Plumbers and pipe fitters need one hand tool that holds and turns pipe, fittings and large nuts of many sizes. It should replace several fixed wrenches in the bag. We want tongue-and-groove pliers: adjustable gripping pliers whose setting is changed by hand, without tools, and cannot slip under load. They must bite on steel pipe, reach behind basins and along walls, and close far enough to hold thin work at the tips.

The tool works in wet cellars and bathrooms, with dirty or oily hands. It is dropped, left damp and squeezed hard. The handles should be comfortable, but need not insulate. When the work slips, the handles must not close on the fingers.

We expect to sell 100,000 a year. The maker is a hand-tool forge with its own machining and moulding. It can harden each part only once, and it has no line for dipping handles in plastic.

| Need | Target or limit |
| --- | --- |
| Largest pipe, seated in the jaws | 1½ inch, 48.3 mm outside |
| Opening between parallel jaws | at least 48 mm |
| Thinnest work held at the tips | 1 mm |
| Length with the handles closed, any setting | at most 350 mm |
| Thickness over everything | at most 20 mm |
| Mass | at most 750 g |
| Grip on a pipe, hand centred about 50 mm from the end of the longer handle | at least 4 times the hand force |
| Hard squeeze without lasting damage, on work or with the jaws empty | 500 N |
| Span over both handles at the hand, while gripping pipe | at most 100 mm |
| Gap left between the handles, closed and at rest | at least 12 mm |
| Play between the halves along the pivot's axis | at most 0.25 mm |

---

**What the squeeze does to the joint**

1. **Leverage.** The longer handle ends 238 mm from the pivot, so the hand's middle sits at about 190 mm. The bottom of the lower jaw's V has a lever of 42.6 mm. A 500 N squeeze gives 500 × 190 / 42.6 = 2.23 kN on the pipe.

2. **Load on the setting.** The work drives the pivot down the slot with 2.23 × cos 9° + 0.5 × sin 18° = 2.4 kN. This load must be held by shape, since a clamped joint could slip.

3. **Empty jaws.** Something must stop the handles before they reach the fingers. A stop about 20 mm from the pivot sees 500 × 190 / 20.3 = 4.7 kN, the highest force in the tool.

**Reaching 48 mm without a long tool**

4. **The jaws stand at 81° to the slot.** Nearly all the travel then becomes opening: 47.5 mm of travel gives 46.9 mm. Opening the handles 6° adds about 7 mm and brings the jaw flats parallel, at about 53.8 mm. With the jaws at 45° to the slot, the same opening needs 66 mm of travel. That is 19 mm more, and only 15 mm is left under the length limit.

5. **Six settings, 9.5 mm apart.** Between settings the handles must make up one step, which takes about 13.5° including the shift of the stop. That adds about 45 mm to a closed span of about 45 mm, so the hand spans about 90 mm at worst. A 15 mm pitch would need over 110 mm. A 7 mm pitch with the same grooves would leave ribs about 2 mm thick at their inner ends and 0.3 mm at the shank's edge. At 9.5 mm they are 4.7 and 2.8 mm.

**Holding the setting**

6. **One curved tongue, centred on the pivot.** It is 4.2 mm wide and enters the grooves by 2 mm. It runs along its groove as the jaws close, and leaves past the shank's edge when the handles are spread by about 50°. The pivot is then free to slide.

7. **Undercut flanks.** The loaded faces lean by 5°, so a load on them draws the halves together and spares the rivet's heads.

8. **Crowned ribs.** Under load the rivet lies against the slot's side toward the ribs. If the flanks were concentric with the tongue, this offset would put the contact on each rib's sharp inner corner. The ribs therefore curve to 16.5 mm against the tongue's 18.1 mm, and contact moves to about 12 mm from the slot's centre line. The rib takes 2.4 / cos 42° = 3.2 kN. Mean bending at its root is 3,200 × 1.7 / 21 = 260 MPa. The peak in the root radius is estimated at up to 1,240 MPa and is to be tested.

9. **The slot runs 0.5 mm past each end setting.** In the widest setting the tongue, not the slot's end, takes the load along the slot.

**Keeping fingers clear**

10. **A lug on the tongue half meets a ledge on the groove half.** Each wider setting brings the handles 9.5 × sin 18° = 2.9 mm closer. The ledge therefore rises 2° toward the handle and stops each wider setting about 1° earlier. The lug is crowned to 100 mm radius, because it meets the ledge at a slightly different angle each time. In the widest setting a straight arm on the tongue half would come within 7 mm of the other half's grip and could pinch a finger. The arm is therefore cut back 6 mm there, which leaves 7 + 6 = 13 mm. Its narrowest section, 14.4 × 5.1 mm, sees 500 × 149 / 176 = 420 MPa under a full squeeze, well below yield.

**A flat head with both jaws in line**

11. **The jaws share one plane, and so do the handles.** The halves cross as thin plates: a 4.7 mm shank and a 4.2 mm cheek. Each then thickens toward the other, to 12.2 mm at the jaws. Jaws left as thin as that, 7.8 mm apart at their middles, would twist the work with 2.2 kN × 7.8 mm = 17 N·m.

12. **A rivet closes the joint.** An M8 bolt with a thin nut would make the joint 12.2 + 5.3 + 4 = 21.5 mm thick, over the limit. The rivet's low heads keep the tool to 17.3 mm. Its 8.3 mm shank runs in an 8.5 mm slot, and its 16 mm head bridges the slot. A 0.8 mm wide shoulder bears on the tongue half and sets the end play. This is 0.15 mm as drawn, with limits of ±0.1 mm: the tightest joint keeps 0.05 mm to slide in and the loosest has 0.25 mm. Drawn at 0.2 mm, the loosest would have 0.3 mm. Bending in the 6.3 mm tail on the empty stop is 4,200 × 2.45 / 24.5 = 420 MPa. Annealed 23MnB4 yields below that, so the soft tail's strength as headed must be found before release, and the tail thickened if it falls short.

13. **Teeth.** Both jaws have a V with teeth 2.3 to 2.7 mm apart, and a flat at the tip with teeth about 1.2 mm apart. Each flat falls away from its tip by 3°, so the tips close first. The shank is wide, since 11 mm of metal beside the slot gives the ribs their length. With nine teeth on the upper flat, a 48.3 mm pipe would meet the shank's edge 1.3 mm before it seated in the V behind them. The flat therefore has seven, and the V sits 2 mm nearer the tip. This gives 2 × cos 9° = 2.0 mm of room, of which the V's slightly steeper side takes 0.1 mm, so the pipe clears the edge by about 0.6 mm.

14. **Steel.** Both halves are 42CrMo4 at 50 HRC throughout. Harder teeth alone would need a second hardening. The tongue handle's neck, 14 × 7 mm, sees 500 × 127.5 / 229 = 280 MPa.

**Making**

- **Both halves:** drop-forged, which suits 100,000 a year and the changes of thickness. This asks for 5° of draft, rounded edges and 1.2 mm of stock on milled faces. The joint faces, slot, grooves, tongue and hole are milled or drilled. The halves are tumbled, the teeth are broached straight through, and hardening, a second short tumbling and a phosphate and oil coat follow. All cutting comes before hardening, so the sliding faces have 0.1 mm of play, and 0.05 mm under the rivet's head.
- **Rivet:** cold-headed from 23MnB4 wire in two blows, hardened up to its shoulder and zinc plated. The tail stays soft for setting.
- **Grips:** soft TPE, 1.2 mm thick, moulded over the finished handles, since there is no dip line. Pins centre the steel in the mould and draw back before the plastic sets.
- **Bought:** steel bar, wire and TPE. No finished parts are bought.

**Assembly**

1. Mould a grip on each finished half.
2. Lay the groove half down, ribs up.
3. Lay on the tongue half, with its tongue in a groove.
4. Push the rivet up from below, support its large head and spin the tail over. Spinning needs an estimated 10 kN, low enough to keep the shoulder and the end play.
5. Oil the joint; try all six settings, the tips and the stop.

**Check against the brief**

| Target | Verdict |
| --- | --- |
| 48.3 mm pipe seated | Met as drawn: it clears the shank's edge by about 0.6 mm, and the forging's limits there have yet to be set within this |
| Parallel opening 48 mm | Met: about 53.8 mm |
| 1 mm work at the tips | Met: the tips touch in the first setting |
| Length 350 mm | Met: 317 mm in the fourth setting, about 335 mm in the widest |
| Thickness 20 mm | Met: 17.3 mm over the rivet's heads |
| Mass 750 g | About 620 g, to be weighed |
| 4 times the hand force | Met: 4.2 to 4.5 at the V |
| 500 N on work | To be tested |
| 500 N, jaws empty | Missed locally: the ledge's root radius is estimated at about 1,600 MPa, above yield. The rivet's soft tail isn't shown to hold either |
| Span 100 mm | Met: about 90 mm at worst |
| Gap 12 mm | Met: in the widest setting the groove half's grip starts about 13 mm from the other half's bare arm. Between the grips: about 14.6 mm at their collars, 17 mm or more at the hand |
| Fingers clear when the work slips | Open: a full squeeze leaves about 9.5 mm at the hand, to be tried with a dummy finger |
| Play 0.25 mm | Met: 0.15 mm as drawn, 0.25 mm at the loose limit |
| Wet use, oily hands, drops, comfort | To be tested |
| Bite on steel pipe, reach behind basins and along walls | To be tried on installed pipes |
| 100,000 a year | To be proved in production |

The ledge's root would yield slightly under a full squeeze on empty jaws, which the brief rules out. That squeeze also bends the handles about 7.5 mm closer, by estimate, which leaves 17 - 7.5 = 9.5 mm at the hand. The 12 mm limit is for handles at rest, but fingers must stay clear when the work slips too: this is open until tried with a dummy finger, and the handles must be set wider or made stiffer if it is pinched. The ledge needs a larger root radius, worked out to keep the peak below yield, and the lug's tip and the rim of the hub round the rivet each a bevel to clear it. The model below lacks this change, which holds up its release.

design.py (build123d, millimetres) builds the pieces and their assembly, and ends with product, the parts list, where each made piece names the folder of its shop programs.

FILE: design.py
"""Tongue-and-groove pliers with an offset head: two forged halves, a rivet and two grips."""
from functools import cache
from math import asin, cos, degrees, hypot, radians, sin, tan

from build123d import *


# Every piece has its origin on the pivot, z = 0 at the back of the groove half, and x along the handles.

# Forgings
DRAFT, PAD_DRAFT = 5, 15
EDGE = 1  # radius of the forged edges
STOCK = 1.2  # on the faces that are milled
JOINT = 12.2  # over both halves; the jaws are as thick
PAD_RISE = 1.4  # the jaws stand this far above the joint
JAW_TOP = JOINT + PAD_RISE
PANEL_RISE = 0.6
WEB = 4.7  # thickness of the groove half's shank
RIB_TOP = 7.4
PLAY = 0.1  # at the seat and hub and at the tongue's flank
HEAD_PLAY = 0.05  # under the rivet's head
SEAT = RIB_TOP + PLAY  # face of the tongue half that slides on the ribs
SEAT_RADIUS, SEAT_FLAT = 13.5, 12
HUB = WEB + PLAY  # face of the hub that backs the rivet and slides on both sides of the slot
HUB_D = 11.2
CHEEK = 8  # forged inner face of the tongue half
NECK = 7  # thickness of both handles at the grips' collars
GROOVE_PARTING, TONGUE_PARTING = 3.5, 9.2

# Adjustment: places are measured along and across the slot
SLOT_ANGLE = -18  # to the handles
SLOT_PLANE = Plane.XY.rotated((0, 0, SLOT_ANGLE))
SLOT_WIDTH, SHANK_WIDTH = 8.5, 30.5
STEPS, PITCH = 6, 9.5
SET_STEP = 3  # counted from 0, the narrowest
PIVOTS = [(step - SET_STEP) * PITCH for step in range(STEPS)]
SLOT_MIDDLE, TRAVEL = (PIVOTS[0] + PIVOTS[-1]) / 2, PIVOTS[-1] - PIVOTS[0]
OVERTRAVEL = 0.5  # of the slot at each end, so that the tongue takes the load and not the rivet
SHANK_SIDE = SHANK_WIDTH / 2
RIB_END = -6.3
GROOVE_IN, GROOVE_FOOT = 18, 22  # radii of each groove: its loaded flank at the top of its mouth, its sloping back at the floor
BACK_SLOPE, END_BEVEL = 30, 1.2  # of the ribs' backs, and how far down their inner ends slope likewise
UNDERCUT = 5  # of the loaded flanks
ROOT_RADIUS, FLANK_RADIUS = 0.5, 0.7  # at the foot of all milled walls, and of the ribs' loaded flanks
LEAN = tan(radians(UNDERCUT))
# Each loaded flank curves tighter than its groove, so that the tongue bears on the rib's middle and not on its inner corner
CROWN, CROWN_ANGLE = 1.5, 235  # how much tighter, and where it touches the groove's radius, in degrees from the slot
CROWN_ALONG, CROWN_ACROSS = CROWN * cos(radians(CROWN_ANGLE)), CROWN * sin(radians(CROWN_ANGLE))
FLANK_TOP = GROOVE_IN - CROWN
FLANK_ROOT = FLANK_TOP - (RIB_TOP - WEB) * LEAN
GROOVE_OUT = GROOVE_FOOT + (RIB_TOP - WEB) * tan(radians(BACK_SLOPE))
TONGUE_WIDTH = 4.2
TONGUE_ROOT = GROOVE_IN + PLAY + (CHEEK - RIB_TOP) * LEAN
TONGUE_RADIUS = TONGUE_ROOT + TONGUE_WIDTH / 2
TONGUE_MIDDLE, TONGUE_ARC = 205, 34  # degrees from the slot; it stays on a rib's thick end over a whole step
TONGUE_TIP = 5.4  # height of the tongue's and the lug's milled tips
CUTTER_ROOM = 3  # round the tongue and along the lug

# Stop: a crowned lug meets a ledge that rises toward the handle, and leaves the same room for fingers in every step
STOP_ALONG, STOP_ACROSS = 20.5, -6.5  # where they touch in the set step
LEDGE_SLOPE = 2
LEDGE_FROM, LEDGE_TO = -39, 25  # its milled face, measured from the stop; it trims two ribs to clear the lug
LUG_CROWN = 100

# Opening of the handles in degrees
SHUT = -0.2  # on the stop, in the set step
BITE = -0.18  # the tips meet, in the narrowest step
PARALLEL = 6  # the jaws' flats are parallel
RELEASE = 64  # the tongue is well clear of the ribs
WIDE_OPEN = 74.8  # the lower jaw meets the shank

# Jaws: crest lines as (along the jaw, into the jaw, teeth up to the next point)
JAW_ANGLE = 63
JAW_TIP = (-73, -37)
TIP_GAP = 0.2  # in the narrowest step, with the handles at 0
FALL = tan(radians(PARALLEL / 2))  # each flat falls away from its tip, so that the tips close first
UPPER_CREST = [(-3, 0, 0), (1, 0, 7), (9.5, 8.5 * FALL, 5), (22, 5.5, 4), (30.5, 1.5, 0), (39.5, 1.5, 0)]
LOWER_CREST = [(-3, 0, 0), (1, 0, 7), (9.5, 8.5 * FALL, 4), (19, 5, 5), (31.5, 0.5, 0), (40, 0.5, 0)]
TOOTH_ROOT = 0.35  # root radius as a share of the pitch

# Rivet
SHANK_D, HOLE_D = SLOT_WIDTH - 2 * PLAY, 6.3
HOLE_CHAMFER = 0.2
TAPER_DEPTH, TAPER_ANGLE = 2.5, 8
TAPER_D = HOLE_D + 2 * TAPER_DEPTH * tan(radians(TAPER_ANGLE))
HOLE = [(HOLE_D / 2 + HOLE_CHAMFER, HUB), (HOLE_D / 2, HUB + HOLE_CHAMFER), (HOLE_D / 2, JOINT - TAPER_DEPTH), (TAPER_D / 2, JOINT)]
BACK_HEAD_D, BACK_HEAD_H = 16, 3
RELIEF = 0.4  # radius of the ring under the large head that keeps its fillet off the slot's edge
FRONT_HEAD_D, FRONT_HEAD_H = 10, 2
HEAD_RIM = 1

# Handles: rows of (x, y, width, thickness) in the steel
GRIP_WALL = 1.2
HANDLE_INSET, HANDLE_LEAN = 0.1, 7
GROOVE_COLLAR, TONGUE_COLLAR = 61, 62.5
GROOVE_HANDLE = [(GROOVE_COLLAR, -26.5, 15, NECK), (68, -27.5, 13.5, 9.5), (76, -28.5, 12.5, 11.5), (84, -29.5, 12, 12), (94, -30.5, 12, 12), (108, -32, 11.5, 12),
                 (124, -33.5, 11, 12), (141, -35, 11, 12), (162, -36.5, 10.5, 12), (180, -37, 10, 12), (196, -37, 9.5, 12), (210, -36.5, 8.5, 12)]
TONGUE_HANDLE = [(TONGUE_COLLAR, 5, 14, NECK), (70, 4.5, 14, 8.5), (78, 3.5, 13.5, 10), (88, 2.5, 13, 11.5), (99, 1.5, 12.5, 12), (112, 0.5, 12, 12),
                 (133, -1, 11.5, 12), (154, -2, 11, 12), (180, -3, 10, 12), (197, -4, 9.5, 12), (212, -5.5, 9, 12), (226, -7, 8.5, 12)]
STEEL_END = [(4.5, 0.85), (7.5, 0.55), (9.5, 0.2)]  # past the last row: (distance, scale of its section)
GRIP_END = [(5, 0.9), (8.5, 0.7), (11, 0.4), (12.5, 0.1)]
END_DROOP = -0.03


def on_slot(along, across, radius=0):
    """A corner given along and across the slot."""
    a = radians(SLOT_ANGLE)
    return along * cos(a) - across * sin(a), along * sin(a) + across * cos(a), radius


# Plans of the forgings as corners (x, y, radius), and their side views as corners (x, z, radius)
GROOVE_OUTLINE = [(63, -34.5, 0), (63, -19.5, 0), (53, -14.5, 40), on_slot(16, SHANK_SIDE, 40), on_slot(-64.5, SHANK_SIDE, 33),
                  (-82.5, -10, 60), (-76.5, -36.5, 2), (-71, -38, 2), (-66, -27, 5), (-65.5, -14.5, 3), (-58.5, -9.5, 4), (-55.5, -4, 2),
                  on_slot(-57, -SHANK_SIDE, 2), on_slot(56, -SHANK_SIDE, 50)]
GROOVE_SIDE = [(-85, PAD_RISE, 0), (-66, PAD_RISE, 10), (-57, 0, 10),  # the back
               (GROOVE_COLLAR + 0.5, 0, 0), (GROOVE_COLLAR + 1, GROOVE_PARTING, 0), (GROOVE_COLLAR + 0.5, 7.5, 0), (51.5, WEB, 4),
               (-43.5, WEB, 1.5), (-45.5, RIB_TOP, 1.5), (-55.5, RIB_TOP, 1), (-68, JOINT, 25), (-85, JOINT, 0)]
UPPER_PAD = [(-81, -45, 0), (-50, -45, 0), (-50, -6.5, 0), (-67, 2.5, 4), (-81, -8.5, 0)]
RIB_BAR = [on_slot(-48, RIB_END + 1.5, 2), on_slot(-48, -15, 2), on_slot(43, -15, 1.5), on_slot(39.5, RIB_END + 1.5, 2)]
TONGUE_OUTLINE = [(72, 0, 0), (72, 9, 0), (TONGUE_COLLAR, 12.3, 20), (-17, 21, 15), (-25.5, 5.5, 25), (-25, -10.5, 1.5), (-29.5, -11.5, 3), (-33, -17.5, 5), (-34.5, -30, 3),
                  (-43, -36, 5), (-47.5, -44.5, 2.5), (-42, -47, 2.5), (-23.5, -35.5, 65), (-8.5, -13, 9), (22, -14, 3),
                  (25, -12.9, 3), (38.5, 1, 8), (57, -3.1, 12), (65, -2.2, 15)]  # the arm is cut back opposite the groove half's grip
TONGUE_SIDE = [(-60, CHEEK, 0), (32, CHEEK, 40), (TONGUE_COLLAR, JOINT - NECK - 2 * HANDLE_INSET, 40), (75, JOINT - NECK, 0),  # the arm thickens as it narrows
               (75, JOINT - 1, 0), (TONGUE_COLLAR + 1.5, JOINT, 20), (-60, JOINT, 0)]
LOWER_PAD = [(-55, -55, 0), (-17.5, -55, 0), (-17.5, -17, 4), (-35, -8, 0), (-55, -8, 0)]
PANEL = [(12, 1, 3), (49, 3, 3), (51.5, 11, 3), (16.5, 14, 3)]
LUG = [on_slot(15, -8.3, 2), on_slot(25, -6.8, 2), on_slot(25, 1, 2), on_slot(15, 1, 2)]

# The tongue leans toward the pivot about the foot of its loaded flank, which undercuts that flank
TONGUE_FOOT = Rot(0, 0, SLOT_ANGLE + TONGUE_MIDDLE) * Pos(TONGUE_ROOT, 0, CHEEK)
TONGUE_LEAN = TONGUE_FOOT * Rot(0, UNDERCUT, 0) * TONGUE_FOOT.inverse()
# Both faces of the stop have their origin where they touch, x along the ledge
LEDGE = Pos(on_slot(STOP_ALONG, STOP_ACROSS)) * Rot(0, 0, SLOT_ANGLE + LEDGE_SLOPE)
LUG_FACE = Rot(0, 0, -SHUT) * LEDGE


def shut_at(pivot):
    """Opening at which the lug meets the ledge, with the pivot at that place."""
    centre = (Rot(0, 0, -SLOT_ANGLE - LEDGE_SLOPE) * LEDGE * Pos(0, LUG_CROWN)).position
    rise = pivot * sin(radians(LEDGE_SLOPE))
    return SHUT + degrees(asin((centre.Y + rise) / centre.length) - asin(centre.Y / centre.length))


def rounded(corners):
    """A polygon with a radius at each corner."""
    with BuildSketch() as sketch:
        Polygon(*[corner[:2] for corner in corners], align=None)
        for x, y, radius in corners:
            if radius:
                fillet(sketch.vertices().sort_by_distance((x, y, 0))[0], radius)
    return sketch.sketch


def drafted(plan, start, end, angle=DRAFT):
    """A plan drawn out from one level to another, narrowing by the angle."""
    with BuildPart() as body:
        with BuildSketch(Plane.XY.offset(start)):
            add(plan)
        extrude(amount=end - start)
        draft(body.faces() - body.faces().filter_by(Plane.XY), Plane.XY.offset(start), angle if end > start else -angle)
    return body.part


def head(outline, side, parting, pad, *pad_levels):
    """A side view with the jaw's pad on it, trimmed to the drafted outline, its edges rounded."""
    with BuildPart() as core:
        for level in (-STOCK, JAW_TOP + STOCK):
            add(drafted(rounded(outline), parting, level))
    with BuildPart() as body:
        with BuildSketch(Plane.XZ):
            add(rounded(side))
        extrude(amount=60, both=True)
        for level in pad_levels:
            add(drafted(rounded(pad), level, parting, -PAD_DRAFT))
        add(core.part, mode=Mode.INTERSECT)
        walls = body.faces().filter_by(lambda face: abs(abs(face.normal_at().Z) - sin(radians(DRAFT))) < 0.001).edges()
        flats = body.faces().filter_by(lambda face: abs(face.normal_at().Z) > 0.5).edges()
        fillet([edge for edge in flats if edge in walls], EDGE)
    return body.part


def boss(plan, parting, level):
    """A forged boss with a rounded top."""
    with BuildPart() as body:
        add(drafted(plan, parting, level))
        fillet(body.faces().sort_by(Axis.Z)[-1 if level > parting else 0].edges(), EDGE)
    return body.part


def pocket(plan, floor, mouth):
    """What an end mill with rounded corners clears."""
    with BuildPart() as room:
        with BuildSketch(Plane.XY.offset(floor)):
            add(plan)
        extrude(amount=mouth - floor)
        fillet(room.faces().sort_by(Axis.Z)[0 if mouth > floor else -1].edges(), ROOT_RADIUS)
    return room.part


def tongue_plan(stock=0):
    """The tongue: an arc about the pivot with round ends."""
    with BuildSketch() as plan:
        SlotArc(CenterArc((0, 0), TONGUE_RADIUS, SLOT_ANGLE + TONGUE_MIDDLE - TONGUE_ARC / 2, TONGUE_ARC, mode=Mode.PRIVATE), TONGUE_WIDTH + 2 * stock)
    return plan.sketch


def handle_middle(rows, thickness):
    """Height of a handle's widest line: each handle is flat on its half's outer side."""
    return HANDLE_INSET + thickness / 2 if rows is GROOVE_HANDLE else JOINT - HANDLE_INSET - thickness / 2


@cache
def handle_section(width, thickness, wall):
    """A rounded bar that leans in from its widest line, grown by a wall."""
    w, t, corner = width / 2 + wall, thickness / 2 + wall, thickness / 5 + wall
    flat = w - t * tan(radians(HANDLE_LEAN))
    return rounded([(w, 0, 2 * t), (flat, t, corner), (-flat, t, corner), (-w, 0, 2 * t), (-flat, -t, corner), (flat, -t, corner)])


def handle(rows, end, wall=0):
    """A loft through the rows, and its rounded end."""
    with BuildPart() as body:
        for x, y, width, thickness in rows:
            with BuildSketch(Plane.YZ.shift_origin((0, y, handle_middle(rows, thickness))).offset(x)):
                add(handle_section(width, thickness, wall))
        loft()
        for beyond, size in [(0, 1), *end]:
            with BuildSketch(Plane.YZ.shift_origin((0, y + beyond * END_DROOP, JOINT / 2)).offset(x + beyond)):
                add(scale(handle_section(width, thickness, wall), size, mode=Mode.PRIVATE))
        loft()
    return body.part


def tooth_line(crest, side):
    """Corners of a jaw's 90 degree teeth; side is 1 for the upper jaw and -1 for the lower."""
    corners = []
    for (u0, v0, teeth), (u1, v1, _) in zip(crest, crest[1:]):
        corners.append((u0, v0, 0))
        for tooth in range(teeth):
            du, dv = (u1 - u0) / teeth, (v1 - v0) / teeth
            u, v = u0 + (tooth + 0.5) * du, v0 + (tooth + 0.5) * dv
            corners.append((u - dv / 2, v + du / 2, TOOTH_ROOT * hypot(du, dv)))
            if tooth < teeth - 1:
                corners.append((u + du / 2, v + dv / 2, 0))
    corners += [(*crest[-1][:2], 0), (crest[-1][0], -3, 0), (crest[0][0], -8, 0)]
    return [(u, side * v, radius) for u, v, radius in corners]


def upper_teeth():
    """What the broach takes from the upper jaw."""
    return Pos(JAW_TIP) * Rot(0, 0, JAW_ANGLE) * rounded(tooth_line(UPPER_CREST, 1))


def lower_teeth():
    """What the broach takes from the lower jaw."""
    opening = Pos(on_slot(TIP_GAP - PIVOTS[0], 0))
    return opening * Pos(JAW_TIP) * Rot(0, 0, JAW_ANGLE) * rounded(tooth_line(LOWER_CREST, -1))


@cache
def groove_forging():
    """Ribs and ledge are forged as one bar, with stock to mill."""
    with BuildPart() as forging:
        add(head(GROOVE_OUTLINE, GROOVE_SIDE, GROOVE_PARTING, UPPER_PAD, JAW_TOP))
        add(boss(rounded(RIB_BAR), GROOVE_PARTING, RIB_TOP + STOCK))
        add(handle(GROOVE_HANDLE, STEEL_END))
    return forging.part


@cache
def make_groove_half():
    with BuildPart() as half:
        add(groove_forging())
        # Top of the ribs and the ledge
        with BuildSketch(SLOT_PLANE.offset(RIB_TOP)):
            Rectangle(2 * (TRAVEL + STOCK), SHANK_WIDTH)
        extrude(amount=STOCK, mode=Mode.SUBTRACT)
        # Plain side of the shank: the ledge's stop face and the bevelled ends of the ribs
        with BuildSketch(mode=Mode.PRIVATE) as bay:
            with Locations(on_slot(PIVOTS[0], 0)):
                Circle(TONGUE_RADIUS)
            split(bisect_by=Plane(on_slot(0, RIB_END), z_dir=on_slot(0, 1)))
            with Locations(LEDGE * Pos(LEDGE_FROM, 0)):
                Rectangle(LEDGE_TO - LEDGE_FROM, GROOVE_FOOT, align=Align.MIN)
        add(pocket(bay.sketch, WEB, RIB_TOP), mode=Mode.SUBTRACT)
        with BuildSketch(Plane(on_slot(PIVOTS[0] - TONGUE_RADIUS, RIB_END), x_dir=on_slot(0, 1), z_dir=on_slot(1, 0))):
            Polygon((0, RIB_TOP - END_BEVEL), (0, RIB_TOP), (-END_BEVEL * tan(radians(BACK_SLOPE)), RIB_TOP), align=None)
        extrude(amount=SET_STEP * PITCH, mode=Mode.SUBTRACT)
        # One groove about each pivot position, and its crowned, undercut flank; the back of the first runs on as the curved shoulder
        within = GROOVE_IN + 1
        groove = rounded([(within, WEB, 0), (GROOVE_FOOT, WEB, ROOT_RADIUS), (GROOVE_OUT, RIB_TOP, 0), (within, RIB_TOP, 0)])
        flank = rounded([(FLANK_ROOT, WEB, FLANK_RADIUS), (within, WEB, 0), (within, RIB_TOP, 0), (FLANK_TOP, RIB_TOP, 0)])
        for pivot in PIVOTS:
            for section, centre, arc in ((groove, on_slot(pivot, 0), 180 if pivot == PIVOTS[0] else 90), (flank, on_slot(pivot + CROWN_ALONG, CROWN_ACROSS), 90)):
                with BuildSketch(Plane(centre, x_dir=on_slot(0, -1), z_dir=on_slot(-1, 0))):
                    add(section)
                revolve(axis=Axis(centre, (0, 0, -1)), revolution_arc=arc, mode=Mode.SUBTRACT)
        with BuildSketch(SLOT_PLANE):
            with Locations((SLOT_MIDDLE, 0)):
                SlotCenterToCenter(TRAVEL + 2 * OVERTRAVEL, SLOT_WIDTH)
        extrude(amount=WEB, mode=Mode.SUBTRACT)
        with BuildSketch():
            add(upper_teeth())
        extrude(amount=JAW_TOP, mode=Mode.SUBTRACT)
    return half.part


@cache
def tongue_forging():
    """Seat, hub, tongue and lug are forged with stock to mill."""
    with BuildSketch() as seat:
        Circle(SEAT_RADIUS)
        split(bisect_by=Plane.XZ.offset(SEAT_FLAT), keep=Keep.BOTTOM)
    with BuildSketch() as hub:
        Circle(HUB_D / 2 + 1.5 * STOCK)
    with BuildPart() as forging:
        add(head(TONGUE_OUTLINE, TONGUE_SIDE, TONGUE_PARTING, LOWER_PAD, PAD_RISE, JAW_TOP))
        add(boss(rounded(PANEL), TONGUE_PARTING, JOINT + PANEL_RISE))
        add(boss(seat.sketch, TONGUE_PARTING, SEAT - STOCK))
        add(boss(hub.sketch, TONGUE_PARTING, HUB - STOCK))
        add(boss(tongue_plan(STOCK), TONGUE_PARTING, TONGUE_TIP - STOCK))
        add(boss(rounded(LUG), TONGUE_PARTING, TONGUE_TIP - STOCK))
        add(handle(TONGUE_HANDLE, STEEL_END))
    return forging.part


@cache
def make_tongue_half():
    with BuildPart() as half:
        add(tongue_forging())
        # Seat, hub, and the hole with its lead-in and locking taper
        with BuildSketch(Plane.XZ):
            Polygon((0, 0), (SEAT_RADIUS, 0), (SEAT_RADIUS, SEAT), (HUB_D / 2, SEAT), (HUB_D / 2, HUB), *HOLE, (0, JOINT), align=None)
        revolve(axis=Axis.Z, mode=Mode.SUBTRACT)
        # Tips of the tongue and the lug
        with BuildSketch():
            add([tongue_plan(STOCK), rounded(LUG)])
        extrude(amount=TONGUE_TIP, mode=Mode.SUBTRACT)
        # Sides of the tongue
        add(TONGUE_LEAN * pocket(tongue_plan(CUTTER_ROOM) - tongue_plan(), CHEEK, WEB), mode=Mode.SUBTRACT)
        # Crowned stop face of the lug
        with BuildSketch(mode=Mode.PRIVATE) as stop:
            with Locations(LUG_FACE):
                Rectangle(12, 2 * CUTTER_ROOM)
                Circle(LUG_CROWN, align=(Align.CENTER, Align.MIN), mode=Mode.SUBTRACT)
        add(pocket(stop.sketch, CHEEK, WEB), mode=Mode.SUBTRACT)
        with BuildSketch():
            add(lower_teeth())
        extrude(amount=JAW_TOP, mode=Mode.SUBTRACT)
    return half.part


def make_rivet():
    """As set with a spinning tool: the shoulder keeps the end play, and the tail is swelled into the hole."""
    with BuildPart() as rivet:
        with BuildSketch(Plane.XZ) as section:
            with BuildLine():
                body = Polyline((BACK_HEAD_D / 2, -HEAD_PLAY - HEAD_RIM), (BACK_HEAD_D / 2, -HEAD_PLAY), (SHANK_D / 2, -HEAD_PLAY), (SHANK_D / 2, HUB), *HOLE,
                                (FRONT_HEAD_D / 2, JOINT), (FRONT_HEAD_D / 2, JOINT + HEAD_RIM))
                axis = Line((0, -HEAD_PLAY - BACK_HEAD_H), (0, JOINT + FRONT_HEAD_H))
                TangentArc(axis @ 0, body @ 0, tangent=(1, 0))
                TangentArc(axis @ 1, body @ 1, tangent=(1, 0))
            make_face()
            for rim in (body @ 0, body @ 1):
                fillet(section.vertices().sort_by_distance(rim)[0], EDGE)
            with Locations((SHANK_D / 2 + RELIEF, -HEAD_PLAY)):
                Circle(RELIEF, mode=Mode.SUBTRACT)
        revolve(axis=Axis.Z)
    return rivet.part


def grip(rows, forging):
    """An even skin over the handle, closed at its end."""
    with BuildPart() as sleeve:
        add(handle(rows, GRIP_END, GRIP_WALL))
        add(forging, mode=Mode.SUBTRACT)
    return sleeve.part


def make_groove_grip():
    return grip(GROOVE_HANDLE, groove_forging())


def make_tongue_grip():
    return grip(TONGUE_HANDLE, tongue_forging())


if __name__ == "__main__":
    LIFT = HEAD_PLAY + BACK_HEAD_H
    place = Location((0, 0, LIFT))
    assembly = Compound(children=[
        place * make_groove_half(),  # Groove half-1
        place * make_tongue_half(),  # Tongue half-1
        place * make_rivet(),  # Rivet-1
        place * make_groove_grip(),  # Groove grip-1
        place * make_tongue_grip(),  # Tongue grip-1
    ])

    STEEL, BLUE = "#8a7b72 steel", "#4fb6e3 plastic"  # phosphated and oiled; glossy
    HALVES = ["Tongue half-1", "Groove half-1"]
    SLIDE = [PIVOTS[0] - OVERTRAVEL, PIVOTS[-1] + OVERTRAVEL]

    product = {
        "name": "Tongue-and-groove pliers",
        "yearly": 100000,
        "pieces": {
            "Groove half": {"folder": "groove_half", "material": "alloy steel 42CrMo4", "finish": STEEL},
            "Tongue half": {"folder": "tongue_half", "material": "alloy steel 42CrMo4", "finish": STEEL},
            "Rivet": {"folder": "rivet", "material": "bolt steel 23MnB4", "finish": "zinc steel", "set": True},
            "Groove grip": {"folder": "groove_grip", "material": "TPE", "finish": BLUE},
            "Tongue grip": {"folder": "tongue_grip", "material": "TPE", "finish": BLUE},
        },
        "bodies": {"groove": ["Groove half-1", "Groove grip-1"], "tongue": ["Tongue half-1", "Rivet-1", "Tongue grip-1"]},
        "joins": [["Groove grip-1", "Groove half-1", "overmould"], ["Tongue grip-1", "Tongue half-1", "overmould"], ["Rivet-1", "Tongue half-1", "stake"]],
        # The tongue between two ribs holds the step; only the hand holds the opening
        "joints": [{"name": "pivot", "type": "turn-slide", "on": "groove", "moves": "tongue", "at": [0, 0, LIFT + SEAT], "axis": on_slot(1, 0), "about": [0, 0, 1],
                    "range": {"slide": SLIDE, "turn": [SHUT, WIDE_OPEN]}, "after": {"pivot.turn": RELEASE}, "holds_by": HALVES}],
        "stops": [
            {"joint": "pivot.turn", "at": SHUT, "between": HALVES},
            {"joint": "pivot.turn", "at": WIDE_OPEN, "between": HALVES},
            *[{"joint": "pivot.slide", "at": end, "between": ["Rivet-1", "Groove half-1"]} for end in SLIDE],
        ],
        "order": [
            {"group": "groove", "steps": [{"put": ["Groove half-1"]}, {"put": ["Groove grip-1"], "from": [1, 0, 0], "travel": 180}]},
            {"group": "tongue", "steps": [{"put": ["Tongue half-1"]}, {"put": ["Tongue grip-1"], "from": [1, 0, 0], "travel": 180}]},
            {"put": ["@groove"]},
            # The tongue drops into its groove a little forward, then slides under the undercut.
            {"put": ["@tongue"], "path": [on_slot(-0.2, 0), [0, 0, 20]]},
            {"put": ["Rivet-1"], "from": [0, 0, -1], "travel": 20},
        ],
        "show": [
            {"move": {"pivot.turn": RELEASE}, "seconds": 0.8},
            {"move": {"pivot.slide": PIVOTS[0]}, "seconds": 0.7},
            {"move": {"pivot.turn": BITE}, "seconds": 1},
            {"move": {"pivot.turn": 12}, "seconds": 0.5},
            {"move": {"pivot.turn": BITE}, "seconds": 0.5},
            {"move": {"pivot.turn": RELEASE}, "seconds": 0.8},
            {"move": {"pivot.slide": PIVOTS[-1]}, "seconds": 0.9},
            {"move": {"pivot.turn": shut_at(PIVOTS[-1])}, "seconds": 1},
        ],
        "stands": False,  # held in the hand
        "spec": {"size": [317.5, None, None], "grams": 620, "loads": [{"joint": "pivot.turn", "newtons": 500}]},
    }
